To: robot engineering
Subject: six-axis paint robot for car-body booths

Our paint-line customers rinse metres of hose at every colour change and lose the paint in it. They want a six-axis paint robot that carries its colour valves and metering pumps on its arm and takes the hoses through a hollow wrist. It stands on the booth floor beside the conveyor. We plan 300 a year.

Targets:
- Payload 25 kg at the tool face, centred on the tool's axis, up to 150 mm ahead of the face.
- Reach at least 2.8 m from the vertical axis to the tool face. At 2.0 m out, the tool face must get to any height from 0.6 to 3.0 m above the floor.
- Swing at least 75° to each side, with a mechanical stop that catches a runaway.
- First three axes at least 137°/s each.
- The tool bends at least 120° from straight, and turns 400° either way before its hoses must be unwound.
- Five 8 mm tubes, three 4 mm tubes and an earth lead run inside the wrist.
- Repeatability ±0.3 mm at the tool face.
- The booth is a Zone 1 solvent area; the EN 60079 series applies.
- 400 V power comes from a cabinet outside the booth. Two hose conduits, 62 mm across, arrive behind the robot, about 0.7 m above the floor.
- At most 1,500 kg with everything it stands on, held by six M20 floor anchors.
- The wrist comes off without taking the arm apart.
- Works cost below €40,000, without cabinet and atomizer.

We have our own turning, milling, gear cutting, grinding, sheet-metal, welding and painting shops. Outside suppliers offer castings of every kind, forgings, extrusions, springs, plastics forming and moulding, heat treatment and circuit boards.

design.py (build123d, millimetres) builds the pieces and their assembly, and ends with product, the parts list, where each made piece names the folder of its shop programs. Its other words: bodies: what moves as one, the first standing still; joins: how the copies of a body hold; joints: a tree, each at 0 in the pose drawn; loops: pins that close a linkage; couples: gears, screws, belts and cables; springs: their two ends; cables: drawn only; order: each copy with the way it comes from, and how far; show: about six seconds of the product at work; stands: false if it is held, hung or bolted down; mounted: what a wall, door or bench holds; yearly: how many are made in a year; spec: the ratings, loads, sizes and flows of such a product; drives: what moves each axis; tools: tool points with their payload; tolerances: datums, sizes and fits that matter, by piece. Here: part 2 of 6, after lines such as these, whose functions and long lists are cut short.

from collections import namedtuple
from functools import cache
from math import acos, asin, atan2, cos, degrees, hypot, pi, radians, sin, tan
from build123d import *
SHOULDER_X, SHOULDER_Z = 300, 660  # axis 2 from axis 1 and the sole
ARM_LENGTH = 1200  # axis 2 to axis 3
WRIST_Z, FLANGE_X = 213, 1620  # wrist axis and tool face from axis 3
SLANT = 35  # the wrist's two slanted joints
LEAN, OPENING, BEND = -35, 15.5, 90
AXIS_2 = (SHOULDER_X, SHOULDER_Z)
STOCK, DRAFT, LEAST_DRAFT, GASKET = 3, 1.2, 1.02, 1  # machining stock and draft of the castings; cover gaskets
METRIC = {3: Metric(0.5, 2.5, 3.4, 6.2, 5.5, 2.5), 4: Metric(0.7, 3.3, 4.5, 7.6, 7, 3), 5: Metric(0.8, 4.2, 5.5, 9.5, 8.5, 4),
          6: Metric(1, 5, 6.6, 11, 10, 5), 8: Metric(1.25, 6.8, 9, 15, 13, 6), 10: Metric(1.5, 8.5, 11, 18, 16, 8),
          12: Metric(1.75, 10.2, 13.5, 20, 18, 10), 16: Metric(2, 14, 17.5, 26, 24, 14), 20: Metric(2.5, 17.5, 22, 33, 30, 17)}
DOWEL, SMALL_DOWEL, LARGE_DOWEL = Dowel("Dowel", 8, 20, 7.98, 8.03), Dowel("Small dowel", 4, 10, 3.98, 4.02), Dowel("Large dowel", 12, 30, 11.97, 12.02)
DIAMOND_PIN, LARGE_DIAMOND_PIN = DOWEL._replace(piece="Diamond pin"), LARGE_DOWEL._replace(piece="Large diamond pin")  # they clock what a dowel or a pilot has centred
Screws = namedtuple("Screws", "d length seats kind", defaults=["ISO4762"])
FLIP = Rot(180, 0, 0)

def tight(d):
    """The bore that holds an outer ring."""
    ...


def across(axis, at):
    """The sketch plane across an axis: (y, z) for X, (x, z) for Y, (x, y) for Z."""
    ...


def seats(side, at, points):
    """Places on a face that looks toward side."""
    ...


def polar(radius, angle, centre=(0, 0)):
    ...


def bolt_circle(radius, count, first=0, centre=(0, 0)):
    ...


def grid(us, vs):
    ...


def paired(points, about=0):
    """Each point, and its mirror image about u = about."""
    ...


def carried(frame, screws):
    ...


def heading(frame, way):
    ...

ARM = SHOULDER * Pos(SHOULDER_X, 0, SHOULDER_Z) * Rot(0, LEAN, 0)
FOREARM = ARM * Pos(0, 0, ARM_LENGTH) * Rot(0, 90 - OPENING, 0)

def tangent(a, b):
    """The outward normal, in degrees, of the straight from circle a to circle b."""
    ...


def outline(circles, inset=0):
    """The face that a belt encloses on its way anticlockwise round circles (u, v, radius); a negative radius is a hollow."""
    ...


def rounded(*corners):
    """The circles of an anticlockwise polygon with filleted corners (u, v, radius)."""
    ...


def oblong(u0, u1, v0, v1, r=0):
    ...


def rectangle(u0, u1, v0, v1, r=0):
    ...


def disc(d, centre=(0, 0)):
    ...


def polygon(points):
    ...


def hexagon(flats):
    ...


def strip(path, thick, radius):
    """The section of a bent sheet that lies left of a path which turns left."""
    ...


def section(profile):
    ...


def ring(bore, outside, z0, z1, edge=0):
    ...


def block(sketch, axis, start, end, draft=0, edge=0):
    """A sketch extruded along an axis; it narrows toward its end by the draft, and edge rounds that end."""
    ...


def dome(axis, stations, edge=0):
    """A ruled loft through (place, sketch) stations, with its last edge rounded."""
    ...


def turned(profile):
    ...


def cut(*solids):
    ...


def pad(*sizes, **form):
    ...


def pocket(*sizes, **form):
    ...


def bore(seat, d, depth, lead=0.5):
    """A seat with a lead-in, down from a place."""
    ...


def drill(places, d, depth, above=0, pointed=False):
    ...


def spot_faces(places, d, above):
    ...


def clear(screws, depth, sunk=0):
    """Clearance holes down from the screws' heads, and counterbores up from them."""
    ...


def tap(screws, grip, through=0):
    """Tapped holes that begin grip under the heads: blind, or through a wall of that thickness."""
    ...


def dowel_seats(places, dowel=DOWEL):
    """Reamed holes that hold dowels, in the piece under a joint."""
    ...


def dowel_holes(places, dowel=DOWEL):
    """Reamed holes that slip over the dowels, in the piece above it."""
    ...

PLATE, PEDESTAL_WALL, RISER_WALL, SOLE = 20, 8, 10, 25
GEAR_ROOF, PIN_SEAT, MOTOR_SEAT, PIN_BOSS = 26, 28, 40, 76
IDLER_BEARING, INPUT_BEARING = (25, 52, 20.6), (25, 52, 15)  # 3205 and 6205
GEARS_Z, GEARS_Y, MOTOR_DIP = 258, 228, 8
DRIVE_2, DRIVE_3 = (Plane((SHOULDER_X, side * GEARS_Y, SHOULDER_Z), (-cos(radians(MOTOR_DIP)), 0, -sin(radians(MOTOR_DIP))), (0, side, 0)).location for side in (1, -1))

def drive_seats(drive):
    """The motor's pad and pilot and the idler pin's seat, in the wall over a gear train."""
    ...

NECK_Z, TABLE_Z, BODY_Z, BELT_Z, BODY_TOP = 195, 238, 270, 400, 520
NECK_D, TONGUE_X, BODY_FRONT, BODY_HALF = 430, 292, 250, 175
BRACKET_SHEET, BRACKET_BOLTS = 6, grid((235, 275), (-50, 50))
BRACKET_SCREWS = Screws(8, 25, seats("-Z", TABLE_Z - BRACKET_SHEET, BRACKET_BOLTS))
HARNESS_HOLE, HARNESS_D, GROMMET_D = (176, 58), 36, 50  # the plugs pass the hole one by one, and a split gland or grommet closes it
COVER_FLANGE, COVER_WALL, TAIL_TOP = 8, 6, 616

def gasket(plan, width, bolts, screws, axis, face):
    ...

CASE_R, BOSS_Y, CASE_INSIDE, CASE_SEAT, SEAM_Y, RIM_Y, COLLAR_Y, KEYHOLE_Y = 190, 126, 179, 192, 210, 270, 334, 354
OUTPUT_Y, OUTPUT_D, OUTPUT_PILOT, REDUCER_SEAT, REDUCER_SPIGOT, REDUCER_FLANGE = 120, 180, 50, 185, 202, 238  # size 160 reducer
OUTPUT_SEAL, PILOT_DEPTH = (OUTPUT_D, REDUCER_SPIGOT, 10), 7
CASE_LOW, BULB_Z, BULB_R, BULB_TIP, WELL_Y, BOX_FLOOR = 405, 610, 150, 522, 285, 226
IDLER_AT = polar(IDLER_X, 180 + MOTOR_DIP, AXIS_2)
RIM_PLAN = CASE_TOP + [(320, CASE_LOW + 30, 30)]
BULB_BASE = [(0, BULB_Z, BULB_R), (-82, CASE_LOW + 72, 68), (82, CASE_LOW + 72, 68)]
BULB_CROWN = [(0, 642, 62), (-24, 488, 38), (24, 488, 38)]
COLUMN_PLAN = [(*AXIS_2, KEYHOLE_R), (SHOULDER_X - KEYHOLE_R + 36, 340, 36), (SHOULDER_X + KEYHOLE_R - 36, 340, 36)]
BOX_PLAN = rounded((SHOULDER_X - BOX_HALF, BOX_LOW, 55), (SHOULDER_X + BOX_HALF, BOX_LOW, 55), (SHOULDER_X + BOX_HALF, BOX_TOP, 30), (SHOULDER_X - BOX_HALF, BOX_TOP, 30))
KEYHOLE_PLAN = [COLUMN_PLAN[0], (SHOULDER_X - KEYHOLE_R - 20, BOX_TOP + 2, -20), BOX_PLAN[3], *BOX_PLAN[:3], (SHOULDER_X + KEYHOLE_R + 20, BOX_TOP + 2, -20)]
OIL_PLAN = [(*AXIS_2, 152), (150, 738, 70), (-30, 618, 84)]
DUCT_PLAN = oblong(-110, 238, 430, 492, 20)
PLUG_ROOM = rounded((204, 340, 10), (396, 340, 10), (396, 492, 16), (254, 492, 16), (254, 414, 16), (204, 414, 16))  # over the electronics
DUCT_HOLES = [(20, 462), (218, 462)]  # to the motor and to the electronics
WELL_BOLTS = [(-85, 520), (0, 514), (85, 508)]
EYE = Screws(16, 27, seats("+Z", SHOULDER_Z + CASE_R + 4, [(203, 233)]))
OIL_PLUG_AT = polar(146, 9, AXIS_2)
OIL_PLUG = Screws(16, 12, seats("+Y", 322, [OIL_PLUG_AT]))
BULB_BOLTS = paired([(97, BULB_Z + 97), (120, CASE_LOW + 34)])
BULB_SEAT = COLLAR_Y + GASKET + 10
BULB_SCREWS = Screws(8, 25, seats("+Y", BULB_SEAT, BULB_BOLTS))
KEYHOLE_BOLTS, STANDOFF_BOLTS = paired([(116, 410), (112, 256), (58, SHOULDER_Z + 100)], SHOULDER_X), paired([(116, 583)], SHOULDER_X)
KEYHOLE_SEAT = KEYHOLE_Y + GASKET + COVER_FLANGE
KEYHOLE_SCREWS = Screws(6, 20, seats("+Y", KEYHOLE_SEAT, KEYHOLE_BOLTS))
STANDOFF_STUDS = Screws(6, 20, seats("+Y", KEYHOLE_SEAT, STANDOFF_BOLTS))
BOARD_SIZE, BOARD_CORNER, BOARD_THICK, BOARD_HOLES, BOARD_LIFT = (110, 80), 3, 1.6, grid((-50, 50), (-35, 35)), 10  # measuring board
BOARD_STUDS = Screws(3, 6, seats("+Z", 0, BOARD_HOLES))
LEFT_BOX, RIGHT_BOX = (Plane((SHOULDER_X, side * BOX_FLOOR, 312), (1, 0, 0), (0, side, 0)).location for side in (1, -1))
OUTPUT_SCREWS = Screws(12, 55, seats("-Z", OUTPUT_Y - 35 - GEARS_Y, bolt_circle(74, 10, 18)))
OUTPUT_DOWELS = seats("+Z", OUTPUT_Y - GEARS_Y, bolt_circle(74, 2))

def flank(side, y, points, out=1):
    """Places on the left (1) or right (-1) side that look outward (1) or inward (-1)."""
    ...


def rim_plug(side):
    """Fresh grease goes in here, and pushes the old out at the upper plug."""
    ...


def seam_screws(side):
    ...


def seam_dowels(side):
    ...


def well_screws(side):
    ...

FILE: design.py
@cache
def drive_housing_outside():
    back = SEAM_Y - STOCK
    with BuildPart() as housing:
        pad(outline(RIM_PLAN), "Y", back, RIM_Y + 4, 2, edge=12)
        pad(disc(348, AXIS_2), "Y", RIM_Y + 2, KEYHOLE_Y - 7, 33)
        pad(outline(COLUMN_PLAN, -3), "Y", back, KEYHOLE_Y + STOCK, DRAFT)
        pad(outline(BOX_PLAN, -3), "Y", back, KEYHOLE_Y + STOCK, DRAFT)
        pad(outline(BULB_BASE, -3), "Y", back, COLLAR_Y + STOCK, DRAFT)
        pad(disc(42, OIL_PLUG_AT), "Y", RIM_Y, OIL_PLUG.seats[0].position.Y + 2, 4, edge=3)
        eye = EYE.seats[0].position
        pad(rectangle(eye.X - 26, eye.X + 26, eye.Z - 30, eye.Z + 3, 6), "Y", back, eye.Y + 26, 2, edge=3)
        pocket(outline(BULB_BASE, 24), "Y", COLLAR_Y + STOCK, RIM_Y, 2, edge=5)
        pad(disc(42, IDLER_AT), "Y", RIM_Y - 5, GEARS_Y + PIN_BOSS, 3, edge=4)
        pocket(outline(COLUMN_PLAN, 19), "Y", KEYHOLE_Y + STOCK, WELL_Y, 2, edge=6)
        pocket(outline(BOX_PLAN, 19), "Y", KEYHOLE_Y + STOCK, BOX_FLOOR, 1.5, edge=5)
        pocket(outline(PLUG_ROOM), "Y", WELL_Y, BOX_FLOOR, 1.5, edge=5)
    return housing.part


@cache
def drive_housing_room():
    back, roof = SEAM_Y - STOCK, GEARS_Y + GEAR_ROOF
    with BuildPart() as room:
        pad(outline(OIL_PLAN), "Y", back, roof, 2, edge=4)
        pad(outline(DUCT_PLAN), "Y", back, roof + 4, 2, edge=5)
    return room.part


@cache
def make_left_drive_housing():
    with BuildPart() as housing:
        add(drive_housing_outside())
        cut(drive_housing_room())
        split(bisect_by=across("Y", SEAM_Y), keep=Keep.BOTTOM)
        split(bisect_by=across("Y", KEYHOLE_Y))
        pocket(outline(BULB_BASE, -3), "Y", COLLAR_Y, KEYHOLE_Y)
        drive_seats(DRIVE_2)
        bore(DRIVE_2 * Pos(0, 0, GEAR_ROOF) * FLIP, tight(INPUT_BEARING[1]), PIN_SEAT - GEAR_ROOF + INPUT_BEARING[2])
        drill([DRIVE_2 * Pos(0, 0, PIN_SEAT) * FLIP], 44, INPUT_BEARING[2] + 2)
        tap(seam_screws(1), 22)
        dowel_holes(seam_dowels(1))
        clear(well_screws(1), RIM_Y - SEAM_Y)
        drill(flank(1, SEAM_Y, WELL_BOLTS, -1), 19, 8, pointed=True)
        drill(flank(1, SEAM_Y + 30, DUCT_HOLES, -1), 34, 56)
        tap(BULB_SCREWS, 10 + GASKET)
        tap(KEYHOLE_SCREWS, COVER_FLANGE + GASKET)
        tap(STANDOFF_STUDS, COVER_FLANGE + GASKET)
        tap(EYE, 0)
        drill(EYE.seats, 38, 0, above=5)
        tap(OIL_PLUG, 0, through=18)
        drill(OIL_PLUG.seats, METRIC[16].core, 76, pointed=True)
        drill(OIL_PLUG.seats, 26, 0, above=22)
        tap(rim_plug(1), 0, through=18)
        drill(rim_plug(1).seats, METRIC[16].core, 38)
        spot_faces(rim_plug(1).seats, 25, 6)
        tap(carried(LEFT_BOX, BOARD_STUDS), 0)
    return housing.part


def make_right_drive_housing():
    with BuildPart() as housing:
        mirror(make_left_drive_housing(), Plane.XZ)
    return housing.part


def motor_cover_dome(wall):
    face = COLLAR_Y + GASKET
    return dome("Y", [(face - STOCK, outline(BULB_BASE, 1.5 * wall)), (face + 32, outline(BULB_BASE, 3 + 1.2 * wall)), (BULB_TIP - wall, outline(BULB_CROWN, wall / 2))], 18 - wall)


def motor_cover_outside():
    with BuildPart() as cover:
        add(motor_cover_dome(0))
        for at in BULB_BOLTS:
            pocket(disc(34, at), "Y", BULB_TIP, BULB_SEAT + 2, 1)
    return cover.part


def motor_cover_room():
    with BuildPart() as room:
        add(motor_cover_dome(COVER_WALL))
        drill(flank(1, BULB_TIP, BULB_BOLTS), 40, 200)
    return room.part


def make_motor_cover():
    with BuildPart() as cover:
        add(motor_cover_outside())
        cut(motor_cover_room())
        split(bisect_by=across("Y", COLLAR_Y + GASKET), keep=Keep.BOTTOM)
        clear(BULB_SCREWS, 10, sunk=3)
    return cover.part


def make_motor_gasket():
    return gasket(BULB_BASE, 16, BULB_BOLTS, BULB_SCREWS, "Y", COLLAR_Y + GASKET)


def keyhole_cover_outside():
    with BuildPart() as cover:
        pad(outline(KEYHOLE_PLAN), "Y", KEYHOLE_Y + GASKET - STOCK, KEYHOLE_SEAT + 2, 3, edge=2)
        pad(outline(COLUMN_PLAN, 9), "Y", KEYHOLE_SEAT, 376, 10, edge=7)
        pad(outline(BOX_PLAN, 4), "Y", KEYHOLE_SEAT, 385, 10, edge=8)
    return cover.part


def keyhole_cover_room():
    with BuildPart() as room:
        pad(outline(COLUMN_PLAN, 20), "Y", KEYHOLE_Y + GASKET - STOCK, 376 - COVER_WALL, 5, edge=4)
        pad(outline(BOX_PLAN, 20), "Y", KEYHOLE_Y + GASKET - STOCK, 385 - COVER_WALL, 5, edge=4)
    return room.part


def make_keyhole_cover():
    with BuildPart() as cover:
        add(keyhole_cover_outside())
        cut(keyhole_cover_room())
        split(bisect_by=across("Y", KEYHOLE_Y + GASKET), keep=Keep.BOTTOM)
        clear(KEYHOLE_SCREWS, COVER_FLANGE, sunk=30)
        clear(STANDOFF_STUDS, COVER_FLANGE)
        drill(STANDOFF_STUDS.seats, 13, 0, above=30)
    return cover.part


def make_keyhole_gasket():
    return gasket(KEYHOLE_PLAN, 16, KEYHOLE_BOLTS + STANDOFF_BOLTS, KEYHOLE_SCREWS._replace(seats=KEYHOLE_SCREWS.seats + STANDOFF_STUDS.seats), "Y", KEYHOLE_Y + GASKET)


def make_measuring_board():
    with BuildPart() as board:
        with BuildSketch():
            RectangleRounded(*BOARD_SIZE, BOARD_CORNER)
            with Locations(*BOARD_HOLES):
                Circle(1.6, mode=Mode.SUBTRACT)
        extrude(amount=BOARD_THICK)
    return board.part


# ---------------------------------------------------------------- conduit supports
CONDUIT_D, CLAMP_HEIGHT, CONDUIT_LEAN = 62, 48, 0.2
STANDOFF, CLAMP_PLATE, CLAMP_POST = 48, 4, 26
CLAMP_Y = KEYHOLE_SEAT + STANDOFF
CLAMP_PLATE_SCREWS = Screws(6, 12, seats("+Y", CLAMP_Y + CLAMP_PLATE, STANDOFF_BOLTS))
POST_SCREW = Screws(8, 40, seats("-Y", CLAMP_Y, [AXIS_2]))
POST = ring(9, 24, 0, CLAMP_POST, 0.5)
BRACKET_X, BRACKET_HALF, BRACKET_RADIUS = 420, 75, 8
SWIVEL_D, SWIVEL_HEIGHT, SWIVEL_PIN, SWIVEL_ANGLE = 55, 95, 20, -65
SWING_SHEET, SWING_REACH, SWING_DROP, SWING_RADIUS = 8, 112, 290, 10
BRACKET_PATH, SWING_PATH = [(BRACKET_X, -4), (BRACKET_X, TABLE_Z), (222, TABLE_Z)], [(SWING_REACH, -SWING_DROP), (SWING_REACH, -0.5), (-22, -0.5)]
SWIVEL = Pos(BRACKET_X + SWIVEL_D / 2, 0, -4)
SWING = SWIVEL * Rot(0, 0, SWIVEL_ANGLE)
SWIVEL_SCREW = Screws(10, 25, seats("-Z", -0.5 - SWING_SHEET, [(0, 0)]))
SWING_CLAMPS = (-160, -246)
SWING_SCREWS = Screws(8, 20, seats("+X", SWING_REACH, grid((0,), SWING_CLAMPS)))
SWIVEL_BOSS = ring(SWIVEL_PIN, SWIVEL_D, 0, SWIVEL_HEIGHT, 1)
SWIVEL_SHAFT = [(0, -0.5), (SWIVEL_PIN / 2 - 0.2, -0.5, 0.5), (SWIVEL_PIN / 2 - 0.2, SWIVEL_HEIGHT), (17, SWIVEL_HEIGHT), (17, SWIVEL_HEIGHT + 5, 1), (0, SWIVEL_HEIGHT + 5)]


def make_clamp_plate():
    with BuildPart() as plate:
        pad(outline([(*STANDOFF_BOLTS[1], 13), (*STANDOFF_BOLTS[0], 13), (*AXIS_2, 22)]), "Y", CLAMP_Y, CLAMP_Y + CLAMP_PLATE)
        clear(CLAMP_PLATE_SCREWS, CLAMP_PLATE)
        clear(POST_SCREW, CLAMP_PLATE)
    return plate.part


def make_clamp_post():
    with BuildPart() as post:
        revolve(section(POST), Axis.Z)
    return post.part


def make_conduit_bracket():
    with BuildPart() as bracket:
        pad(strip(BRACKET_PATH, BRACKET_SHEET, BRACKET_RADIUS), "Y", -BRACKET_HALF, BRACKET_HALF)
        clear(BRACKET_SCREWS, BRACKET_SHEET)
    return bracket.part


def make_bracket_rib():
    x, z = BRACKET_X - BRACKET_SHEET, TABLE_Z - BRACKET_SHEET
    with BuildPart() as rib:
        pad(outline(rounded((x - 26, 6, 3), (x, 6, 0), (x, z, BRACKET_RADIUS + 2), (TONGUE_X, z, 0), (TONGUE_X, z - 10, 3), (x - 26, z - 22, 8))), "Y", 0, BRACKET_SHEET)
    return rib.part


def make_swivel_boss():
    with BuildPart() as boss:
        revolve(section(SWIVEL_BOSS), Axis.Z)
    return boss.part


def make_swivel_pin():
    with BuildPart() as pin:
        revolve(section(SWIVEL_SHAFT), Axis.Z)
        tap(SWIVEL_SCREW, SWING_SHEET)
    return pin.part


def make_swing_arm():
    with BuildPart() as arm:
        pad(strip(SWING_PATH, SWING_SHEET, SWING_RADIUS), "Y", -22, 22)
        clear(SWIVEL_SCREW, SWING_SHEET)
        clear(SWING_SCREWS, SWING_SHEET)
    return arm.part


# ---------------------------------------------------------------- vertical arm
ARM_HALF, ARM_WALL, PANEL, HEAD_R, ARM_MOUTH, EAR_Y, ARM_FLANGE = 110, 9, 8, 136, 140, 83, 204
ARM_FACE = PANEL - ARM_HALF
AXIS_3 = (0, ARM_LENGTH)
ARM_KNEE, ARM_CHEST = (152, 250, 40), (30, 790, 100)
ARM_PLAN = [(0, 0, 126), (176, 140, -30), ARM_KNEE, ARM_CHEST, (112, 1084, -22), (*AXIS_3, HEAD_R), (-HEAD_R - 30, 1095, -30), (-150, 1010, 38), (-95, 880, 100), (-105, 300, 70)]
PANEL_SEAM = 782
LOWER_BOLTS = [(145, 170), (171, 345), (147, 555), (123, 762), (-179, 762), (-172, 555), (-165, 345), (-148, 170)]
UPPER_BOLTS = [(118, 802), (84, 1040), polar(124, 0, AXIS_3), polar(124, 66, AXIS_3), (-177, 1000), (-181, 802)]
SHORT_BOSSES = {LOWER_BOLTS[-2]: ARM_HALF, UPPER_BOLTS[1]: 40}  # these end short of the harness and of the inner rod
LOWER_SCREWS, UPPER_SCREWS = (Screws(8, 25, seats("-Y", -ARM_HALF, bolts), "ISO7380") for bolts in (LOWER_BOLTS, UPPER_BOLTS))  # the panels close the section against twist
MOUNTING_HOLES = [(40, 426), (32, 505), (22, 585), (52, 630), (81, 663), (84, 764), (52, 768), (74, 822), (32, 812), (56, 882), (28, 850), (44, 987), (12, 1014)]
LEFT_PLUGS = Screws(8, 8, seats("+Y", ARM_HALF, MOUNTING_HOLES), "ISO7380")
LOWER_PLUGS = Screws(8, 8, seats("-Y", -ARM_HALF, [p for p in MOUNTING_HOLES if p[1] < PANEL_SEAM] + [(-100, 391), (-120, 548), (-110, 598), (-145, 627), (-150, 730)]), "ISO7380")
UPPER_PLUGS = Screws(8, 8, seats("-Y", -ARM_HALF, [p for p in MOUNTING_HOLES if p[1] > PANEL_SEAM] + [(-140, 811)]), "ISO7380")
HEAD_PLUG = Screws(16, 12, seats("-Y", -ARM_HALF, [AXIS_3]))
CHEST_ANGLE = tangent(ARM_KNEE, ARM_CHEST)
CHEST_X, CHEST_Z = polar(ARM_KNEE[2], CHEST_ANGLE, ARM_KNEE)
CHEST = Pos(CHEST_X, ARM_FACE - STOCK, CHEST_Z) * Rot(0, -CHEST_ANGLE, 0) * Rot(0, 0, DRAFT) * Pos(0, STOCK - ARM_FACE, 275)  # middle of the front panel
CHEST_PANEL = 4
CHEST_SCREWS = Screws(6, 12, seats("+X", CHEST_PANEL, grid((-68, 68), (-195, -65, 65, 195))), "ISO7380")
# The left ear has a rim that sweeps up into the walls. A right ear bears on the lower crank, so that the rods' pull closes inside the arm
EAR_RIM, EAR_SWEEP = 77, 70
FORK_BEARING, FORK_FLOAT = (170, 215, 22), 0.5  # 61834
FORK_OUTSIDE, FORK_INSIDE, FORK_WEB, FORK_TOP = -122, -99, -78, 152
FORK_ARCH = [(-5, 335, 121), (195, 790, -100), (-42, 960, 150), (-255, 790, -100)]  # its web runs out along both walls, under the panel
CRANK_SHOULDER = FORK_FLOAT + FORK_BEARING[2] - OUTPUT_Y
REST_X, REST_Y, REST_Z, REST_HALF, REST_THICK = 157, 156, -20, 17, 42  # with its brake released, the arm settles forward until this buffer meets the body
REST_STUD, REST_BUFFER, REST_SEAT = Screws(8, 10, seats("-Z", REST_Z, [(REST_X, REST_Y)])), 25, oblong(REST_X - 40, REST_X + 40, REST_Z - 20, REST_Z, 9.5)
# rod, cranks and balancer
# Two rods, on pins 72 degrees apart: while one passes its dead centre the other carries the arm, with 19 kN at the rated torque and 50 kN at the peak.
CRANK_R, CRANK_LAG, CRANK_SPREAD, CRANK_LOBE, CRANK_BOSS, BOSS_RISE = 88, 22, 72, 32, 52, 2
ROD_THICK, ROD_NECK, ROD_BELLY, ROD_YS, ROD_EYE = 20, 50, 88, (-78, -50), 34.5  # the peak puts 113 MPa across an eye
ROD_SHANK, ROD_END = 25, 170  # the shank keeps the plate's thickness against buckling; the ends are faced alike on both sides to pass the cranks
ROD_STEP = (ROD_SHANK - ROD_THICK) / 2
# The fork's web stands back where the outer rod swings and the drawbar goes in
ROD_WAY, ROD_WAY_Y = rounded((-118, 0, 10), (78, 0, 10), (78, 600, 10), (-148, 600, 10)), ROD_YS[0] - ROD_STEP - 3.5
LINK_THICK, LINK_PLAY, EYE_R = 25, 0.5, 28
PIN_D, NEEDLE = 30, (30, 37, 24)  # HK3024-2RS
ROD_BEARING, ROD_BALL, ROD_RACE = (30, 47, 22), 40.7, 18  # GE30, ISO 12240-1
ROD_PLAY = (ROD_BEARING[2] - ROD_THICK) / 2
LOWER_CRANK_Y, UPPER_CRANK_Y = ROD_YS[0] - ROD_PLAY - BOSS_RISE, ROD_YS[1] + ROD_THICK + ROD_PLAY + BOSS_RISE
ANCHOR_RISE, ANCHOR_Y, ANCHOR_THICK, HOOK_Z = 90, 22, 34, 1060
HOOK_Y = ANCHOR_Y + LINK_THICK + 2 * LINK_PLAY
TAPER_BEARING, TAPER_CUP = (55, 100, 22.75), 18  # 30211
TAPER_CONE, GREASE_RING = 21, 0.3
HUB_END, HUB_FACE, HUB_RECESS, HUB_WAIST, RIGHT_CONE, LEFT_CONE = 9, 103, 140, 88, 6, 92
HEAD_FLOOR, HUB_WEB, HUB_ARCH = 86, (19, 41), [(-30, 800, 160), (0, HOOK_Z - 2, 69)]  # a web ties the hub's free end to both walls
ELBOW_SEAL = (80, 100, 10)
Pin = namedtuple("Pin", "d depth journal head_d head screw")
ROD_PIN = Pin(PIN_D + 0.02, 28, ROD_BEARING[2], 35, 3, Screws(12, 55, seats("+Z", 12, [(0, 0)])))
ANCHOR_PIN, HOOK_PIN = (Pin(PIN_D - 0.01, depth, LINK_THICK + 2 * LINK_PLAY, 44, 4, Screws(12, length, seats("+Z", 10, [(0, 0)]))) for depth, length in ((18, 40), (36, 70)))
HARNESS_Y, HARNESS_SLOT, CLIP_RISE, CLIP_TAB, CLIP_BAND = 64, (46, 82), 19, 30, 2
# The harness runs along the clips' z. It reaches the back wall below the balancer's can, and stays behind all of its swing
CLIPS = [Pos(x, HARNESS_Y, z) * Rot(0, lean, 0) for x, z, lean in ((-62, 212, -58), (-139, 285, -16), (-143, 500, 0), (-128, 880, 0))]
CLIP_SCREW = Screws(6, 12, seats("-Y", CLIP_RISE - CLIP_BAND, [(CLIP_TAB, 0)]), "ISO7380")
ARM_EARTH = Screws(6, 12, seats("-Y", EAR_Y, [(-45, 150)]))
# The screws of axis 2 bear on a hard ring, which puts 140 MPa on the casting; their friction carries 6600 N m. A plug centres the arm, and a diamond pin clocks it.
LOAD_RING = (120, 176, EAR_Y + 2, EAR_Y + 8)


def between(plan, z0, z1):
    return outline(plan).cut(rectangle(-300, 300, -300, z0), rectangle(-300, 300, z1, 2 * ARM_LENGTH)).face()


def ear_section():
    """What is open between the ears, seen from the front."""
    return outline(rounded((FORK_WEB, -200, 0), (EAR_RIM, -200, 0), (EAR_RIM, ARM_MOUTH, EAR_SWEEP), (FORK_WEB, ARM_MOUTH, 30)))


@cache
def vertical_arm_outside():
    parting = ARM_FACE - STOCK
    with BuildPart() as arm:
        pad(outline(ARM_PLAN), "Y", parting, ARM_HALF, DRAFT, edge=10)
        pad(disc(ARM_FLANGE), "Y", ARM_HALF, OUTPUT_Y + STOCK, 10)
        pad(between(ARM_PLAN, -200, FORK_TOP), "Y", parting, FORK_OUTSIDE, 20)
        for start, end in ((100, ARM_HALF - 2), (REST_X - REST_HALF, REST_Y + REST_HALF)):
            pad(outline(oblong(start, REST_X + REST_HALF, REST_Z, REST_Z + REST_THICK, 5), -6), "Y", parting, end, DRAFT, edge=2)
    return arm.part

@cache
def vertical_arm_room():
    start, floor = ARM_FACE - STOCK, ARM_HALF - ARM_WALL - 1
    with BuildPart() as room:
        pad(outline(ARM_PLAN, ARM_WALL), "Y", start, floor, DRAFT, edge=5)
        for at in LOWER_BOLTS + UPPER_BOLTS:
            drill(seats("-Y", start, [at]), 20, SHORT_BOSSES.get(at, 2 * ARM_HALF))
        pocket(rectangle(-250, 250, -200, ARM_MOUTH + 60), "Y", ARM_HALF, EAR_Y, 30)
        pocket(disc(130, AXIS_3), "Y", ARM_HALF, HUB_END, 2)
        pocket(rectangle(-250, 250, HOOK_Z - 45, ARM_LENGTH + 200), "Y", ARM_HALF, HEAD_FLOOR, 50)
        pocket(disc(58, (0, HOOK_Z)), "Y", ARM_HALF, HOOK_Y - 2, 2)
        pocket(rectangle(-8, 8, HOOK_Z, ARM_LENGTH), "Y", ARM_HALF, HOOK_Y + 6, 1.5)
        pocket(rectangle(-250, 250, HUB_ARCH[0][1], ARM_LENGTH + 50).cut(outline(HUB_ARCH)).face(), "Y", *HUB_WEB)
        for clip in CLIPS:
            post = (clip * CLIP_SCREW.seats[0]).position
            pocket(disc(22, (post.X, post.Z)), "Y", ARM_HALF, HARNESS_Y + CLIP_RISE, 3)
        pocket(rectangle(-250, 250, -200, FORK_ARCH[2][1]).cut(outline(FORK_ARCH)).face(), "Y", start, FORK_WEB)
        for plug in LOWER_PLUGS.seats[-2:]:
            pad(disc(24, (plug.position.X + 3, plug.position.Z)), "Y", start, ARM_FACE + 2, 10)
        pad(ear_section(), "X", -250, 250)
        pad(outline(ROD_WAY), "Y", FORK_WEB, ROD_WAY_Y, edge=3)
        pad(outline([(0, 0, CRANK_R + CRANK_LOBE + 9), (0, -40, CRANK_R + CRANK_LOBE + 19)]), "Y", FORK_WEB, FORK_INSIDE, edge=4)
        pad(rectangle(-250, 250, -60, 40), "Y", FORK_WEB, FORK_INSIDE)
        add(block(rectangle(100, 250, -60, 60), "Y", start, FORK_WEB) - block(outline(ARM_PLAN), "Y", start, 0, DRAFT))
        pad(disc(FORK_BEARING[1] - 2 * STOCK), "Y", FORK_OUTSIDE, FORK_INSIDE)
        pad(disc(HUB_WAIST - 2 * STOCK, AXIS_3), "Y", 0, ARM_HALF)
        add(CHEST * block(rectangle(-40, 45, -160, -15, 35), "X", -14, 5))
        add(CHEST * block(rectangle(-40, 45, 55, 175, 35), "X", -14, 5))
        add(block(rectangle(*HARNESS_SLOT, ARM_LENGTH + 10, ARM_LENGTH + 180, 16), "X", -160, 160) - block(disc(200, AXIS_3), "Y", 0, ARM_HALF))
    return room.part


def pin_seat(seat, pin, through=0):
    """The seat and thread of a link's pin."""
    bore(seat, PIN_D, pin.depth)
    tap(carried(seat, pin.screw), pin.screw.seats[0].position.Z + pin.depth, through)


HOOK = seats("-Y", HOOK_Y, [(0, HOOK_Z)])[0]
LEFT_OUTPUT, RIGHT_OUTPUT = (Plane((0, side * GEARS_Y, 0), (1, 0, 0), (0, side, 0)).location for side in (1, -1))


def make_vertical_arm():
    with BuildPart() as arm:
        add(vertical_arm_outside())
        cut(vertical_arm_room())
        pocket(rectangle(-250, 250, FORK_TOP, 2 * ARM_LENGTH), "Y", FORK_OUTSIDE, ARM_FACE)
        pocket(disc(ARM_FLANGE), "Y", OUTPUT_Y, OUTPUT_Y + STOCK)
        bore(flank(1, OUTPUT_Y, [(0, 0)])[0], OUTPUT_PILOT, OUTPUT_Y - EAR_Y)
        bore(seats("-Y", FORK_OUTSIDE, [(0, 0)])[0], FORK_BEARING[1] - 0.08, FORK_INSIDE - FORK_OUTSIDE)
        pocket(outline(REST_SEAT), "Y", REST_Y - REST_HALF, REST_Y + REST_HALF)
        tap(REST_STUD, 0)
        tap(ARM_EARTH, 0)
        for clip in CLIPS:
            tap(carried(clip, CLIP_SCREW), CLIP_BAND)
        pocket(disc(LOAD_RING[1] + 2), "Y", EAR_RIM, LOAD_RING[3])
        clear(carried(LEFT_OUTPUT, OUTPUT_SCREWS), 35)
        dowel_seats([LEFT_OUTPUT * OUTPUT_DOWELS[0]], LARGE_DIAMOND_PIN)
        pocket(disc(HUB_RECESS, AXIS_3), "Y", HUB_FACE, ARM_HALF)
        pocket(disc(HUB_WAIST, AXIS_3), "Y", 0, ARM_HALF)
        bore(flank(1, HUB_FACE, [AXIS_3])[0], tight(TAPER_BEARING[1]), HUB_FACE - LEFT_CONE + TAPER_BEARING[2])
        bore(flank(1, HUB_END, [AXIS_3], -1)[0], tight(TAPER_BEARING[1]), RIGHT_CONE + TAPER_BEARING[2] - HUB_END)
        drill([HOOK], 60, 0, above=5)
        pin_seat(HOOK, HOOK_PIN, through=ARM_HALF - HOOK_Y - HOOK_PIN.depth)
        tap(LOWER_SCREWS, PANEL)
        tap(UPPER_SCREWS, PANEL)
        tap(LEFT_PLUGS, 0, through=11)
        tap(BOX_SCREWS, BOX_PLATE, through=11)
        tap(carried(CHEST, CHEST_SCREWS), CHEST_PANEL - 1, through=26)
    return arm.part


CENTRING_PLUG = [(6, LOAD_RING[3]), (OUTPUT_PILOT / 2 + 0.025, LOAD_RING[3], 0.5), (OUTPUT_PILOT / 2 + 0.025, OUTPUT_Y - 2), (OUTPUT_PILOT / 2 - 0.01, OUTPUT_Y - 2),
                 (OUTPUT_PILOT / 2 - 0.01, OUTPUT_Y + PILOT_DEPTH - 1, 1), (6, OUTPUT_Y + PILOT_DEPTH - 1)]  # its bore is tapped for a puller


def make_centring_plug():
    with BuildPart() as plug:
        revolve(section(CENTRING_PLUG), Axis.Z)
    return plug.part


def make_load_ring():
    with BuildPart() as plate:
        add(ALONG_Y * turned(ring(*LOAD_RING)))
        clear(carried(LEFT_OUTPUT, OUTPUT_SCREWS), 35)
    return plate.part


def side_panel(z0, z1, screws, *plugs):
    with BuildPart() as panel:
        pad(between(ARM_PLAN, z0, z1), "Y", -ARM_HALF, ARM_FACE)
        clear(screws, PANEL)
        for row in plugs:
            tap(row, 0, through=PANEL)
    return panel.part


def make_lower_panel():
    return side_panel(FORK_TOP + 2, PANEL_SEAM - 1, LOWER_SCREWS, LOWER_PLUGS)


def make_upper_panel():
    return side_panel(PANEL_SEAM + 1, ARM_LENGTH + 2 * HEAD_R, UPPER_SCREWS, UPPER_PLUGS, HEAD_PLUG)


def make_front_panel():
    with BuildPart() as panel:
        pad(rectangle(-82, 82, -210, 210, 14), "X", 0, CHEST_PANEL)
        clear(CHEST_SCREWS, CHEST_PANEL)
    return panel.part


# ---------------------------------------------------------------- elbow drive
CRANK_PINS, LAGGING = [polar(CRANK_R, 180 + a) for a in (0, CRANK_SPREAD)], Rot(0, CRANK_LAG, 0)
LOWER_CRANK_PLAN, UPPER_CRANK_PLAN = ([(0, 0, r), *((*at, CRANK_LOBE) for at in CRANK_PINS)] for r in (98, 54))
LOWER_PINS = [seats("+Y", y - ROD_PLAY, [at])[0] for y, at in zip(ROD_YS, CRANK_PINS)]
UPPER_PINS = [seats("-Y", y + ROD_THICK + ROD_PLAY, [at])[0] for y, at in zip(ROD_YS, CRANK_PINS)]
CRANK_BUTTRESS, BUTTRESS_RISE = [(*CRANK_PINS[1], CRANK_LOBE - 3), (*polar(60, 180 + CRANK_SPREAD), 40)], 15  # backs the long boss, outside the outer rod's swing
CRANK_GRIP, CRANK_BACK = 27, CRANK_SHOULDER + 1.5
CRANK_SCREWS = carried(Pos(0, 0, 35 - CRANK_GRIP), OUTPUT_SCREWS)._replace(length=50)
CRANK_JOURNAL, CRANK_PILOT, CRANK_PIN, CRANK_PIN_LENGTH = FORK_BEARING[0] - 0.03, OUTPUT_PILOT - 0.02, PIN_D - 0.02, 25
CRANK_GROOVE = (28.6, ROD_BEARING[2], ROD_BEARING[2] + 1.6)  # DIN 471, shaft 30
PIN_ROOT = 2  # the pins' fillet: 140 MPa at the rated torque and 380 at the peak, in cast 42CrMo4 with a yield of 600
PIN_ROOTS = [seat * Pos(0, 0, -PIN_ROOT) for seat in LOWER_PINS]
PIN_COLLAR = [(PIN_D / 2 + PIN_ROOT, 0), (20, 0), (20, PIN_ROOT), (PIN_D / 2 + 0.1, PIN_ROOT), (PIN_D / 2 + 0.1, PIN_ROOT - 0.4)]  # bridges the fillet
ROD_SEAT, ROD_SHOULDER = tight(ROD_BEARING[1]), (ROD_THICK - ROD_RACE) / 2
ROD_EYES = seats("+Y", ROD_THICK, [(0, 0), AXIS_3])
CRANK_HUB, CRANK_RECESS, CRANK_FACE, HEX_END, PIN_BACK = 92, 56, RIGHT_CONE - GREASE_RING, RIGHT_CONE - 2, 15
SHAFT_HEX, HEX_PRESS, SHAFT_END, END_CAP_D, END_CAP = 46, 0.04, -36, 62, 6  # the end screws draw the crank onto the hexagon
EAR_INSIDE, ELBOW_HALF, SHAFT_SPIGOT, JOURNAL, ELBOW_GRIP = 120, 150, 50, TAPER_BEARING[0] - 0.01, 5.5
END_SCREWS = Screws(8, 25, seats("-Z", SHAFT_END - 1 - END_CAP, bolt_circle(13, 3)))
ELBOW_HOLES = bolt_circle(55, 12)
ELBOW_SCREWS = Screws(10, 25, seats("-Z", EAR_INSIDE - ELBOW_GRIP, ELBOW_HOLES[1::3] + ELBOW_HOLES[2::3]))
ELBOW_DOWELS = seats("-Z", EAR_INSIDE, ELBOW_HOLES[::3])  # they alone bear the peak torque, with 18 kN each
CAP_SCREWS = Screws(5, 10, seats("+Z", ELBOW_HALF + 2, bolt_circle(16, 4, 45 - CRANK_LAG)), "ISO7380")  # close the threads of the calibration tool
ROD_HOLES = seats("+Y", ROD_THICK + ROD_STEP, grid((0,), (ROD_END + 20, ARM_LENGTH / 2, ARM_LENGTH - ROD_END - 20)))  # a robot's two rods are bored as a pair, held by these
ROD_FACINGS = [oblong(-ROD_BELLY / 2, ROD_BELLY / 2, *ends) for ends in ((-ROD_EYE - 10, ROD_END), (ARM_LENGTH - ROD_END, ARM_LENGTH + ROD_EYE + 10))]
ALONG_Y = Rot(-90, 0, 0)
ELBOW_SHAFT = [(0, SHAFT_END), (22.5, SHAFT_END), (27, SHAFT_END + 3), (27, HEX_END + 0.5), (JOURNAL / 2, HEX_END + 1), (JOURNAL / 2, LEFT_CONE), (35, LEFT_CONE),
               (35, LEFT_CONE + 1), (40, LEFT_CONE + 1, 1), (40, HUB_FACE + 1.5), (66, HUB_FACE + 1.5, 0.5), (66, EAR_INSIDE, 0.5), (SHAFT_SPIGOT / 2 - 0.02, EAR_INSIDE),
               (SHAFT_SPIGOT / 2 - 0.02, ELBOW_HALF + 2, 1), (0, ELBOW_HALF + 2)]
# The end screws clamp both cones against this spacer, whose length is ground to each hub for 0.02 of preload.
BEARING_SPACER = ring(TAPER_BEARING[0] + 0.2, 65, RIGHT_CONE + TAPER_CONE, LEFT_CONE - TAPER_CONE, 0.5)


def pin_profile(pin):
    size, r, top, seat = METRIC[pin.screw.d], pin.d / 2, pin.journal + pin.head, pin.screw.seats[0].position.Z
    return [(size.clear / 2, -pin.depth), (r, -pin.depth, 1), (r, pin.journal), (pin.head_d / 2, pin.journal), (pin.head_d / 2, top, 1),
            (size.sink / 2, top, 0.5), (size.sink / 2, seat), (size.clear / 2, seat)]


def link_pin(pin):
    with BuildPart() as part:
        revolve(section(pin_profile(pin)), Axis.Z)
    return part.part


def make_rod_pin():
    return link_pin(ROD_PIN)


def make_anchor_pin():
    return link_pin(ANCHOR_PIN)


def make_hook_pin():
    return link_pin(HOOK_PIN)


def lower_crank_outside():
    with BuildPart() as crank:
        pad(outline(LOWER_CRANK_PLAN), "Y", CRANK_SHOULDER - 1, LOWER_CRANK_Y, DRAFT, edge=1)
        pad(outline(CRANK_BUTTRESS), "Y", LOWER_CRANK_Y, LOWER_CRANK_Y + BUTTRESS_RISE, DRAFT, edge=1)
        pad(disc(CRANK_JOURNAL + 2 * STOCK), "Y", CRANK_SHOULDER - 1, -OUTPUT_Y - STOCK, DRAFT)
        pad(disc(CRANK_PILOT + 2 * STOCK), "Y", -OUTPUT_Y - STOCK, 1 - OUTPUT_Y - PILOT_DEPTH - STOCK, DRAFT)
        for at, seat in zip(CRANK_PINS, PIN_ROOTS):
            pad(disc(CRANK_BOSS, at), "Y", LOWER_CRANK_Y, seat.position.Y + STOCK, DRAFT)
            pad(disc(PIN_D + 2 * STOCK, at), "Y", seat.position.Y + STOCK, seat.position.Y + PIN_ROOT + CRANK_PIN_LENGTH + STOCK, DRAFT)
    return crank.part


def upper_crank_outside():
    with BuildPart() as crank:
        pad(outline(UPPER_CRANK_PLAN), "Y", UPPER_CRANK_Y, RIGHT_CONE - 1, DRAFT, edge=1)
        pad(disc(CRANK_HUB - 20), "Y", RIGHT_CONE - 1, CRANK_FACE + STOCK, DRAFT)
        pad(disc(CRANK_HUB), "Y", UPPER_CRANK_Y, SHAFT_END - 1 - STOCK, DRAFT)
        pad(disc(CRANK_BOSS - 6, CRANK_PINS[1]), "Y", RIGHT_CONE - 1, PIN_BACK, DRAFT, edge=3)
        for at, seat in zip(CRANK_PINS, UPPER_PINS):
            pad(disc(CRANK_BOSS, at), "Y", UPPER_CRANK_Y, seat.position.Y - STOCK, DRAFT)
    return crank.part


def crank_pin():
    r, top = CRANK_PIN / 2, PIN_ROOT + CRANK_PIN_LENGTH
    with BuildPart() as pin:
        revolve(section([(0, 0), (r + PIN_ROOT, 0), (r, PIN_ROOT), (r, top, 0.4), (0, top)]), Axis.Z)
        with Locations((0, 0, PIN_ROOT)):
            Torus(r + PIN_ROOT, PIN_ROOT, mode=Mode.SUBTRACT)
    return pin.part


def make_lower_crank():
    """Its pins are one with it."""
    with BuildPart() as crank:
        add(lower_crank_outside())
        split(bisect_by=across("Y", 1 - OUTPUT_Y - PILOT_DEPTH), keep=Keep.BOTTOM)
        for d, shoulder in ((CRANK_PILOT, -OUTPUT_Y), (CRANK_JOURNAL, CRANK_SHOULDER), (OUTPUT_D, CRANK_BACK)):
            cut(ALONG_Y * turned(ring(d, 260, -OUTPUT_Y - 20, shoulder)))
        for seat, root in zip(LOWER_PINS, PIN_ROOTS):
            drill([root], CRANK_BOSS + 2, 0, above=PIN_ROOT + CRANK_PIN_LENGTH + STOCK)
            add(root * crank_pin())
            cut(seat * turned(ring(CRANK_GROOVE[0], 40, *CRANK_GROOVE[1:])))
        clear(carried(RIGHT_OUTPUT, CRANK_SCREWS), CRANK_GRIP, sunk=45)
    return crank.part


def make_upper_crank():
    with BuildPart() as crank:
        add(upper_crank_outside())
        pocket(disc(CRANK_HUB + 2), "Y", CRANK_FACE, PIN_BACK)
        pocket(disc(CRANK_RECESS), "Y", HEX_END - 0.5, CRANK_FACE)
        pocket(disc(CRANK_HUB + 2), "Y", SHAFT_END - 1 - STOCK, SHAFT_END - 1)
        pocket(hexagon(SHAFT_HEX), "Y", SHAFT_END - 1, CRANK_FACE)
        drill(UPPER_PINS, CRANK_BOSS + 2, 0, above=STOCK)
        pin_seat(UPPER_PINS[0], ROD_PIN)
        pin_seat(UPPER_PINS[1], ROD_PIN, through=PIN_BACK - UPPER_PINS[1].position.Y - ROD_PIN.depth)
    return crank.part


def make_pin_collar():
    with BuildPart() as collar:
        revolve(section(PIN_COLLAR), Axis.Z)
    return collar.part


def elbow_rod_plate():
    flank_line = [(ROD_NECK / 2 + 60, 50, -60), *((ROD_BELLY / 2 - 300, ARM_LENGTH * k, 300) for k in (0.3, 0.7)), (ROD_NECK / 2 + 60, ARM_LENGTH - 50, -60)]
    return block(outline([(0, 0, ROD_EYE), *flank_line, (*AXIS_3, ROD_EYE), *((-x, z, r) for x, z, r in flank_line[::-1])]), "Y", -ROD_STEP, ROD_THICK + ROD_STEP)


def elbow_rod_blank():
    with BuildPart() as rod:
        add(elbow_rod_plate())
        for end in ROD_FACINGS:
            pocket(outline(end), "Y", -ROD_STEP, 0)
            pocket(outline(end), "Y", ROD_THICK, ROD_THICK + ROD_STEP)
        for seat in ROD_EYES:
            bore(seat, ROD_SEAT, ROD_THICK - ROD_SHOULDER)
        drill(ROD_EYES, ROD_BEARING[1] - 4, ROD_THICK)
        drill(ROD_HOLES, 8.5, ROD_SHANK)
    return rod.part


def make_elbow_rod():
    """Each bearing is pressed against a shoulder, and the eye's rim is roll-staked over it."""
    r = ROD_SEAT / 2
    with BuildPart() as rod:
        add(elbow_rod_blank())
        add([seat * turned([(r - 0.9, -ROD_SHOULDER), (r + 0.5, -ROD_SHOULDER), (r + 0.5, 0), (r - 0.9, -0.5)]) for seat in ROD_EYES])
        cut(*(seat * turned([(r + 0.8, 0), (r + 1.7, -0.8), (r + 2.6, 0)]) for seat in ROD_EYES))
    return rod.part


def make_elbow_shaft():
    with BuildPart() as shaft:
        revolve(section(ELBOW_SHAFT), Axis.Z)
        pocket(disc(70).cut(hexagon(SHAFT_HEX + HEX_PRESS)).face(), "Z", SHAFT_END, HEX_END)
        clear(ELBOW_SCREWS, ELBOW_GRIP, sunk=11)
        drill(ELBOW_DOWELS, LARGE_DOWEL.free, 0, above=EAR_INSIDE - HUB_FACE)
        tap(END_SCREWS, END_CAP + 1)
        tap(CAP_SCREWS, 0)
    return shaft.part


def make_bearing_spacer():
    with BuildPart() as spacer:
        revolve(section(BEARING_SPACER), Axis.Z)
    return spacer.part


def make_shaft_cap():
    with BuildPart() as cap:
        pad(disc(END_CAP_D), "Z", SHAFT_END - 1 - END_CAP, SHAFT_END - 1)
        clear(END_SCREWS, END_CAP)
    return cap.part


# ---------------------------------------------------------------- balancer; its frame hangs from the upper pin
ANCHOR_SCREWS = Screws(16, 40, seats("+Z", BODY_TOP + PLATE, [(214, -34), (221, 48), (122, -34), (122, 48)]))
ANCHOR_FACE, ANCHOR_FOOT, ANCHOR_SIDES = ANCHOR_Y - 2, oblong(102, BODY_FRONT - 4, BODY_TOP - 4, BODY_TOP + PLATE + 4, 3), (-56, 72)
ANCHOR_LEDGE, ANCHOR_LEDGES = (85, BODY_FRONT + 15, BODY_TOP + PLATE, BODY_TOP + 2 * PLATE), (-20.5, 34)  # milled seats of the screws
ANCHOR_CHEEK = [(112, BODY_TOP - 2, 0), (BODY_FRONT, BODY_TOP - 2, 0), (SHOULDER_X, SHOULDER_Z + 4, 118), (120, BODY_TOP + PLATE + 27, -25), (112, BODY_TOP + PLATE + 1, 0)]
ANCHOR_CLIP = Pos(262, 54, 566) * Rot(0, 102, 0) * Rot(0, 0, 180)  # holds the harness on the shoulder's side of axis 2
ANCHOR_POST = ANCHOR_CLIP * CLIP_SCREW.seats[0] * Pos(0, 0, -CLIP_BAND)
ANCHOR = seats("+Y", ANCHOR_Y, [(SHOULDER_X, SHOULDER_Z + ANCHOR_RISE)])[0]
ANCHOR_IN_ARM = polar(ANCHOR_RISE, 90 + LEAN)
BALANCER_LENGTH = hypot(ANCHOR_IN_ARM[0], HOOK_Z - ANCHOR_IN_ARM[1])
BALANCER = ARM * Pos(0, (ANCHOR_Y + HOOK_Y) / 2, HOOK_Z) * Rot(0, -degrees(asin(ANCHOR_IN_ARM[0] / BALANCER_LENGTH)), 0)
STEM, STEM_THREAD, CAN_D, CAN_WALL, CAN_TOP, CAN_END, CAN_CAP = 60, 22, 120, 4, -62, -744, 24
DRAWBAR_D, DRAWBAR_LENGTH, DRAWBAR_THREADS, PISTON_SEAT, PISTON = 16, 843, (42, 60), 850, 16
SPRING_WIRE, SPRING_D, SPRING_COILS, SPRING_FREE = 20, 108, 18, 630
SPRING_FITTED = PISTON_SEAT - BALANCER_LENGTH - CAN_END - CAN_CAP
GUIDE_BORE = 22
GUIDE_BUSH = (DRAWBAR_D + 0.06, GUIDE_BORE + 0.05, 20)  # ISO 2795, outside s7
TOP_CAP_SCREWS, END_CAP_SCREWS = (Screws(10, 20, [Rot(0, 0, a) * seats("+X", CAN_D / 2, [(0, z)])[0] for a in (-45, 45, 135, 225)]) for z in (CAN_TOP - CAN_CAP / 2, CAN_END + CAN_CAP / 2))
CAP_R = CAN_D / 2 - CAN_WALL - 0.55  # the drawn tube's bore varies by 1
TOP_CAP = [(0, CAN_TOP - CAN_CAP), (CAP_R, CAN_TOP - CAN_CAP, 1), (CAP_R, -STEM, 1), (DRAWBAR_D / 2, -STEM), (DRAWBAR_D / 2, STEM_THREAD - STEM, 1.5), (0, STEM_THREAD - STEM)]
STEM_RELIEF = (13, -STEM, 4.15 - STEM)
GUIDE_CAP = ring(GUIDE_BORE, 2 * CAP_R, CAN_END, CAN_END + CAN_CAP, 0.5)
SPRING_PISTON = [(DRAWBAR_D / 2, PISTON_SEAT - 8), (33, PISTON_SEAT - 8, 1), (33, PISTON_SEAT), (CAP_R, PISTON_SEAT, 1),
                 (CAP_R, PISTON_SEAT + PISTON, 1), (DRAWBAR_D / 2, PISTON_SEAT + PISTON)]
STEM_STUD = Screws(DRAWBAR_D, STEM_THREAD, seats("+Z", STEM, [(0, 0)]))
JACK_SCREWS = Screws(12, 70, seats("+Z", -STEM, grid((0,), (-38, 38))))  # push the piston down while a pin is fitted or drawn, and are then taken out


def spring_anchor_outside():
    back, post = ANCHOR_Y - ANCHOR_THICK, ANCHOR_POST.position
    with BuildPart() as anchor:
        for side in ANCHOR_SIDES:
            pad(outline(ANCHOR_FOOT), "Y", ANCHOR_FACE, side, DRAFT)
        pad(outline(ANCHOR_CHEEK), "Y", ANCHOR_FACE, back, DRAFT)
        for start, end in ((ANCHOR_FACE, ANCHOR_FACE + 5), (back, back - 7)):
            pad(rectangle(146, BODY_FRONT - 8, BODY_TOP + 6, BODY_TOP + PLATE + 8, 8), "Y", start, end, 45)
        pocket(outline([(*HARNESS_HOLE, GROMMET_D / 2 + 7.5), (HARNESS_HOLE[0], 100, GROMMET_D / 2 + 9)]), "Z", BODY_TOP - 10, BODY_TOP + 2 * PLATE)
        pad(disc(2 * EYE_R - 2, (SHOULDER_X, SHOULDER_Z + ANCHOR_RISE)), "Y", ANCHOR_FACE, ANCHOR_Y + 2, 5)
        pad(disc(28, (post.X, post.Z)), "Y", ANCHOR_FACE, post.Y + 2, 3)
    return anchor.part


def make_spring_anchor():
    """Cheek and foot are one casting. Its neck, 115 x 32, bears the spring's 3600 N m with 50 MPa."""
    with BuildPart() as anchor:
        add(spring_anchor_outside())
        split(bisect_by=across("Z", BODY_TOP))
        spot_faces([ANCHOR, ANCHOR_POST], 2 * EYE_R, STOCK)
        for side, end in zip(ANCHOR_SIDES, ANCHOR_LEDGES):
            pocket(rectangle(*ANCHOR_LEDGE), "Y", side, end)
        clear(ANCHOR_SCREWS, PLATE)
        pin_seat(ANCHOR, ANCHOR_PIN, through=ANCHOR_THICK - ANCHOR_PIN.depth)
        tap(carried(ANCHOR_CLIP, CLIP_SCREW), CLIP_BAND)
    return anchor.part


def make_balancer_eye():
    with BuildPart() as eye:
        pad(outline([(0, 0, EYE_R), (16, STEM - 2, 2), (-16, STEM - 2, 2)]), "Y", -LINK_THICK / 2, LINK_THICK / 2)
        bore(seats("+Y", LINK_THICK / 2, [(0, 0)])[0], tight(NEEDLE[1]), LINK_THICK)
        tap(STEM_STUD, 0)
    return eye.part


def make_balancer_tube():
    with BuildPart() as tube:
        revolve(section(ring(CAN_D - 2 * CAN_WALL, CAN_D, CAN_END, CAN_TOP)), Axis.Z)
        clear(TOP_CAP_SCREWS, 2 * CAN_WALL)
        clear(END_CAP_SCREWS, 2 * CAN_WALL)
    return tube.part


def make_balancer_cap():
    with BuildPart() as cap:
        revolve(section(TOP_CAP), Axis.Z)
        revolve(section(ring(STEM_RELIEF[0], 20, *STEM_RELIEF[1:])), Axis.Z, mode=Mode.SUBTRACT)
        tap(TOP_CAP_SCREWS, CAN_WALL)
        tap(JACK_SCREWS, 0, through=CAN_CAP - CAN_TOP - STEM)
    return cap.part


def make_balancer_guide():
    with BuildPart() as cap:
        revolve(section(GUIDE_CAP), Axis.Z)
        tap(END_CAP_SCREWS, CAN_WALL)
    return cap.part


def make_balancer_piston():
    with BuildPart() as piston:
        revolve(section(SPRING_PISTON), Axis.Z)
    return piston.part


def make_drawbar():
    with BuildPart() as bar:
        revolve(section(ring(0, DRAWBAR_D, 0, DRAWBAR_LENGTH, 1)), Axis.Z)
    return bar.part


def make_balancer_spring():
    with BuildPart() as spring:
        revolve(section(ring(SPRING_D - 2 * SPRING_WIRE, SPRING_D, 0, SPRING_FITTED)), Axis.Z)
    return spring.part


# ---------------------------------------------------------------- valve box and hose box
BOX_PLATE, BOX_END, BOX_SHEET, BOX_RADIUS = 5, 10, 1.5, 3
BOX_BACK = ARM_HALF + BOX_PLATE
BOXES_TOP, VALVE_LOW, HOSE_LOW = 1055, 592, 715
VALVE_PATH = [(-4, BOX_BACK), (-4, 215), (-42, 268), (-226, 268), (-226, BOX_BACK)]
HOSE_PATH = [(-229, BOX_BACK), (-229, 262), (-400, 262), (-400, BOX_BACK)]
BOX_SCREWS = Screws(8, 16, seats("+Y", BOX_BACK, grid((-30, -160), (625, 1000))), "ISO7380")
GLAND_AT = (-315, 186)
GLAND_SCREWS = Screws(6, 16, seats("+Z", 6, bolt_circle(50, 2, 45)))
VALVE_END_SCREWS = Screws(5, 10, seats("+Y", VALVE_PATH[2][1], grid((-70, -198), (BOX_END / 2,))), "ISO7380")
HOSE_END_SCREWS = Screws(5, 10, seats("+Y", HOSE_PATH[1][1], grid((-255, -374), (BOX_END / 2,))), "ISO7380")
VALVE_ENDS, HOSE_ENDS = ([Pos(0, 0, z) for z in (low, BOXES_TOP - BOX_END)] for low in (VALVE_LOW, HOSE_LOW))
BOX_NOTCH = oblong(BOX_BACK - 10, BOX_BACK + 45, 850, 920, 8)  # tubes pass from box to box
VALVE_WINDOW, PANE = oblong(-130, -48, 920, 940, 4), 2  # over the valves' lamps
UNIT_FOOT = 5.5
UNIT_SCREWS = Screws(4, 10, seats("+Z", UNIT_FOOT, grid((0,), (-42, 42))))  # foot of every air and paint unit
VALVE_ISLAND, *AIR_REGULATORS = (Plane((x, BOX_BACK, z), (0, 0, 1), (0, 1, 0)).location for x, z in ((-120, 790), (-100, 910), (-100, 975)))


def make_box_plate():
    front, middle, back = VALVE_PATH[0][0], VALVE_PATH[-1][0], HOSE_PATH[-1][0]
    with BuildPart() as plate:
        pad(outline(rounded((front, VALVE_LOW - 4, 3), (front, BOXES_TOP + 4, 3), (back, BOXES_TOP + 4, 3), (back, HOSE_LOW - 4, 3),
                            (middle, HOSE_LOW - 4, 3), (middle, VALVE_LOW - 4, 3))), "Y", ARM_HALF, BOX_BACK)
        clear(BOX_SCREWS, BOX_PLATE)
        for unit in (VALVE_ISLAND, *AIR_REGULATORS):
            tap(carried(unit, UNIT_SCREWS), UNIT_FOOT, through=BOX_PLATE)
    return plate.part


def box_end(path):
    inside = outline(rounded((path[0][0], ARM_HALF - 20, 5), *((*p, BOX_RADIUS + BOX_SHEET + 1) for p in path[1:-1]), (path[-1][0], ARM_HALF - 20, 5)), BOX_SHEET)
    return inside.cut(rectangle(-500, 100, 0, BOX_BACK)).face()


def make_valve_box_end():
    with BuildPart() as end:
        pad(box_end(VALVE_PATH), "Z", 0, BOX_END)
        tap(VALVE_END_SCREWS, BOX_SHEET)
    return end.part


def make_hose_box_end():
    with BuildPart() as end:
        pad(box_end(HOSE_PATH), "Z", 0, BOX_END)
        pocket(disc(54, GLAND_AT), "Z", 0, BOX_END)
        tap(HOSE_END_SCREWS, BOX_SHEET)
        tap(carried(Pos(*GLAND_AT, BOX_END), GLAND_SCREWS), 6, through=BOX_END)
    return end.part


def box_shell(path, low, ends, screws):
    with BuildPart() as shell:
        pad(strip(path, BOX_SHEET, BOX_RADIUS), "Z", low - 3, BOXES_TOP + 3)
        pocket(outline(BOX_NOTCH), "X", HOSE_PATH[0][0] - 5, VALVE_PATH[-1][0] + 5)
        for end in ends:
            clear(carried(end, screws), BOX_SHEET)
    return shell.part


def make_valve_box_shell():
    with BuildPart() as shell:
        add(box_shell(VALVE_PATH, VALVE_LOW, VALVE_ENDS, VALVE_END_SCREWS))
        pocket(outline(VALVE_WINDOW, 3), "Y", VALVE_PATH[2][1] - BOX_SHEET, VALVE_PATH[2][1])
    return shell.part


def make_valve_window():
    with BuildPart() as pane:
        pad(outline(VALVE_WINDOW), "Y", VALVE_PATH[2][1], VALVE_PATH[2][1] + PANE)
    return pane.part


def make_hose_box_shell():
    return box_shell(HOSE_PATH, HOSE_LOW, HOSE_ENDS, HOSE_END_SCREWS)


# ---------------------------------------------------------------- wrist frames
APEX, TOOL_FACE = 86, 72  # along a slanted axis to where the two cross; second joint to the tool face
WEDGE_LENGTH = 2 * APEX * cos(radians(SLANT))
WRIST_X = FLANGE_X - TOOL_FACE - WEDGE_LENGTH  # centre of the first slanted joint
AXIAL, SLANTED = Rot(0, 90, 0), Rot(0, 90 + SLANT, 0)  # z along the wrist, z along a slanted axis; x toward the wedge's thick side
TWIST = 2 * degrees(asin(sin(radians(BEND / 4)) / sin(radians(SLANT))))
TWISTED = SLANTED * Rot(0, 0, TWIST) * SLANTED.inverse()
ROLL = -degrees(atan2(heading(TWISTED, "+X")[1], -heading(TWISTED, "+X")[2]))  # the bend points down
INPUT = Pos(WRIST_X, 0, WRIST_Z) * AXIAL
INNER_WRIST = FOREARM * Pos(WRIST_X, 0, WRIST_Z) * Rot(ROLL, 0, 0)
WEDGE_1 = INNER_WRIST * TWISTED
WEDGE_2 = WEDGE_1 * Pos(WEDGE_LENGTH, 0, 0) * Rot(0, 0, 180)
OUTER_WRIST = WEDGE_2 * TWISTED

TOOL = OUTER_WRIST * AXIAL * Pos(0, 0, -TOOL_FACE) * FLIP
# spur stage at the wrist's root, along the wrist from the first slanted joint
RING_MODULE, SHAFT_TEETH, RING_WIDTH, GEARHEAD_RATIO = 1.5, 20, 12, 8
RING_TEETH, RING_BACK, SHAFT_ANGLE = {4: 98, 5: 92, 6: 86}, {4: -101, 5: -115, 6: -129}, {4: 0, 5: 56, 6: -58}
SHAFTS = {k: INPUT * Rot(0, 0, SHAFT_ANGLE[k]) * Pos(RING_MODULE * (RING_TEETH[k] + SHAFT_TEETH) / 2, 0, 0) for k in RING_TEETH}
SHAFT_POINTS = [(shaft.position.Y, shaft.position.Z) for shaft in SHAFTS.values()]
RACE, RACE_BACK, ROOT_FACE, MOUNT_BACK = 8, -88, -75, -86
ROLL_BEARING, MIDDLE_BEARING, SMALL_BEARING, SLANT_BEARING, FLANGE_BEARING = ((d, d + 2 * RACE, RACE) for d in (140, 100, 70, 150, 80))
SHAFT_BEARING, RING_SEAL = (20, 42, 12), (80, 100, 10)  # 6004
# Every seat is NIP shorter than what its clamp holds. A bearing that locates a bevel gear lies between two shims, of graded
# thickness and one sum, which set the mesh without changing that nip.
SHIM, NIP, SHIM_LAND = 0.3, 0.02, 2.5
NIPPED_RACE, NIPPED_SHIM = RACE - NIP, SHIM - NIP

# ---------------------------------------------------------------- elbow housing
ELBOW_PARTING, ELBOW_FRONT, ELBOW_TOP, ELBOW_BACK, ELBOW_WALL, BULKHEAD = 134, 372, 358, -112, 9, 20
BEAM_BACK, BEAM_FRONT, BEAM_END, DECK_Z, DECK = ELBOW_FRONT + BULKHEAD, 1165, 18, 198, 5
CAP_SLOPE, CAP_HEIGHT = 40, 62
CAP = Pos(-10, 8, 270) * Rot(0, -CAP_SLOPE, 0)
ELBOW_PLAN = [(ELBOW_FRONT - 13, 68, 22), (ELBOW_FRONT - 13, ELBOW_TOP - 22, 22), (93, ELBOW_TOP - 30, 30), (ELBOW_BACK + 30, 181, 30), (ELBOW_BACK + 22, 142, 22), (0, 0, -HEAD_R - 2), (139, 90, 22)]
EAR_PLAN = [(0, 0, 88), (108, 52, -16), (150, 90, 22), (60, 230, 30), (ELBOW_BACK + 32, 181, 30)]
ELBOW_MOUTH = oblong(-120, 120, 78, 340, 55)
ELBOW_RIB, RIB_RISE = [(236, 268, 10), (236, 336, 10)], 4
CAP_BASE, CAP_CROWN = oblong(-106, 106, -104, 104, 26), oblong(-52, 52, -70, 70, 22)
CAP_BOLTS = grid((-91, 91), (-89, 89))
ELBOW_CAP_SCREWS = Screws(6, 20, seats("+Z", GASKET + COVER_FLANGE, CAP_BOLTS))
ELBOW_BOARD = Pos(0, 0, 40) * Rot(0, 0, 90) * FLIP  # the measuring board comes off with the cap
BULKHEAD_SCREWS = Screws(10, 30, seats("+X", ELBOW_FRONT + 9, paired([(128, 76), (135, 216), (135, 272), (124, 330)])))
BULKHEAD_DOWELS = seats("+X", ELBOW_FRONT, paired([(135, 244)]))
SIDE_PLUGS = Screws(8, 8, seats("+Y", ELBOW_HALF, [(126, 325), (175, 156)]), "ISO7380")
ELBOW_GROMMET = Pos(0, HARNESS_Y, HEAD_R + 13.5)


def elbow_waist(inset):
    """The step by which the housing's right side narrows toward the back."""
    return block(polygon([(-200, inset - ARM_HALF - 2), (92 + inset / 3, inset - ARM_HALF - 2), (200 + inset / 3, inset - ELBOW_HALF - 10), (-200, inset - ELBOW_HALF - 10)]), "Z", -50, 400)
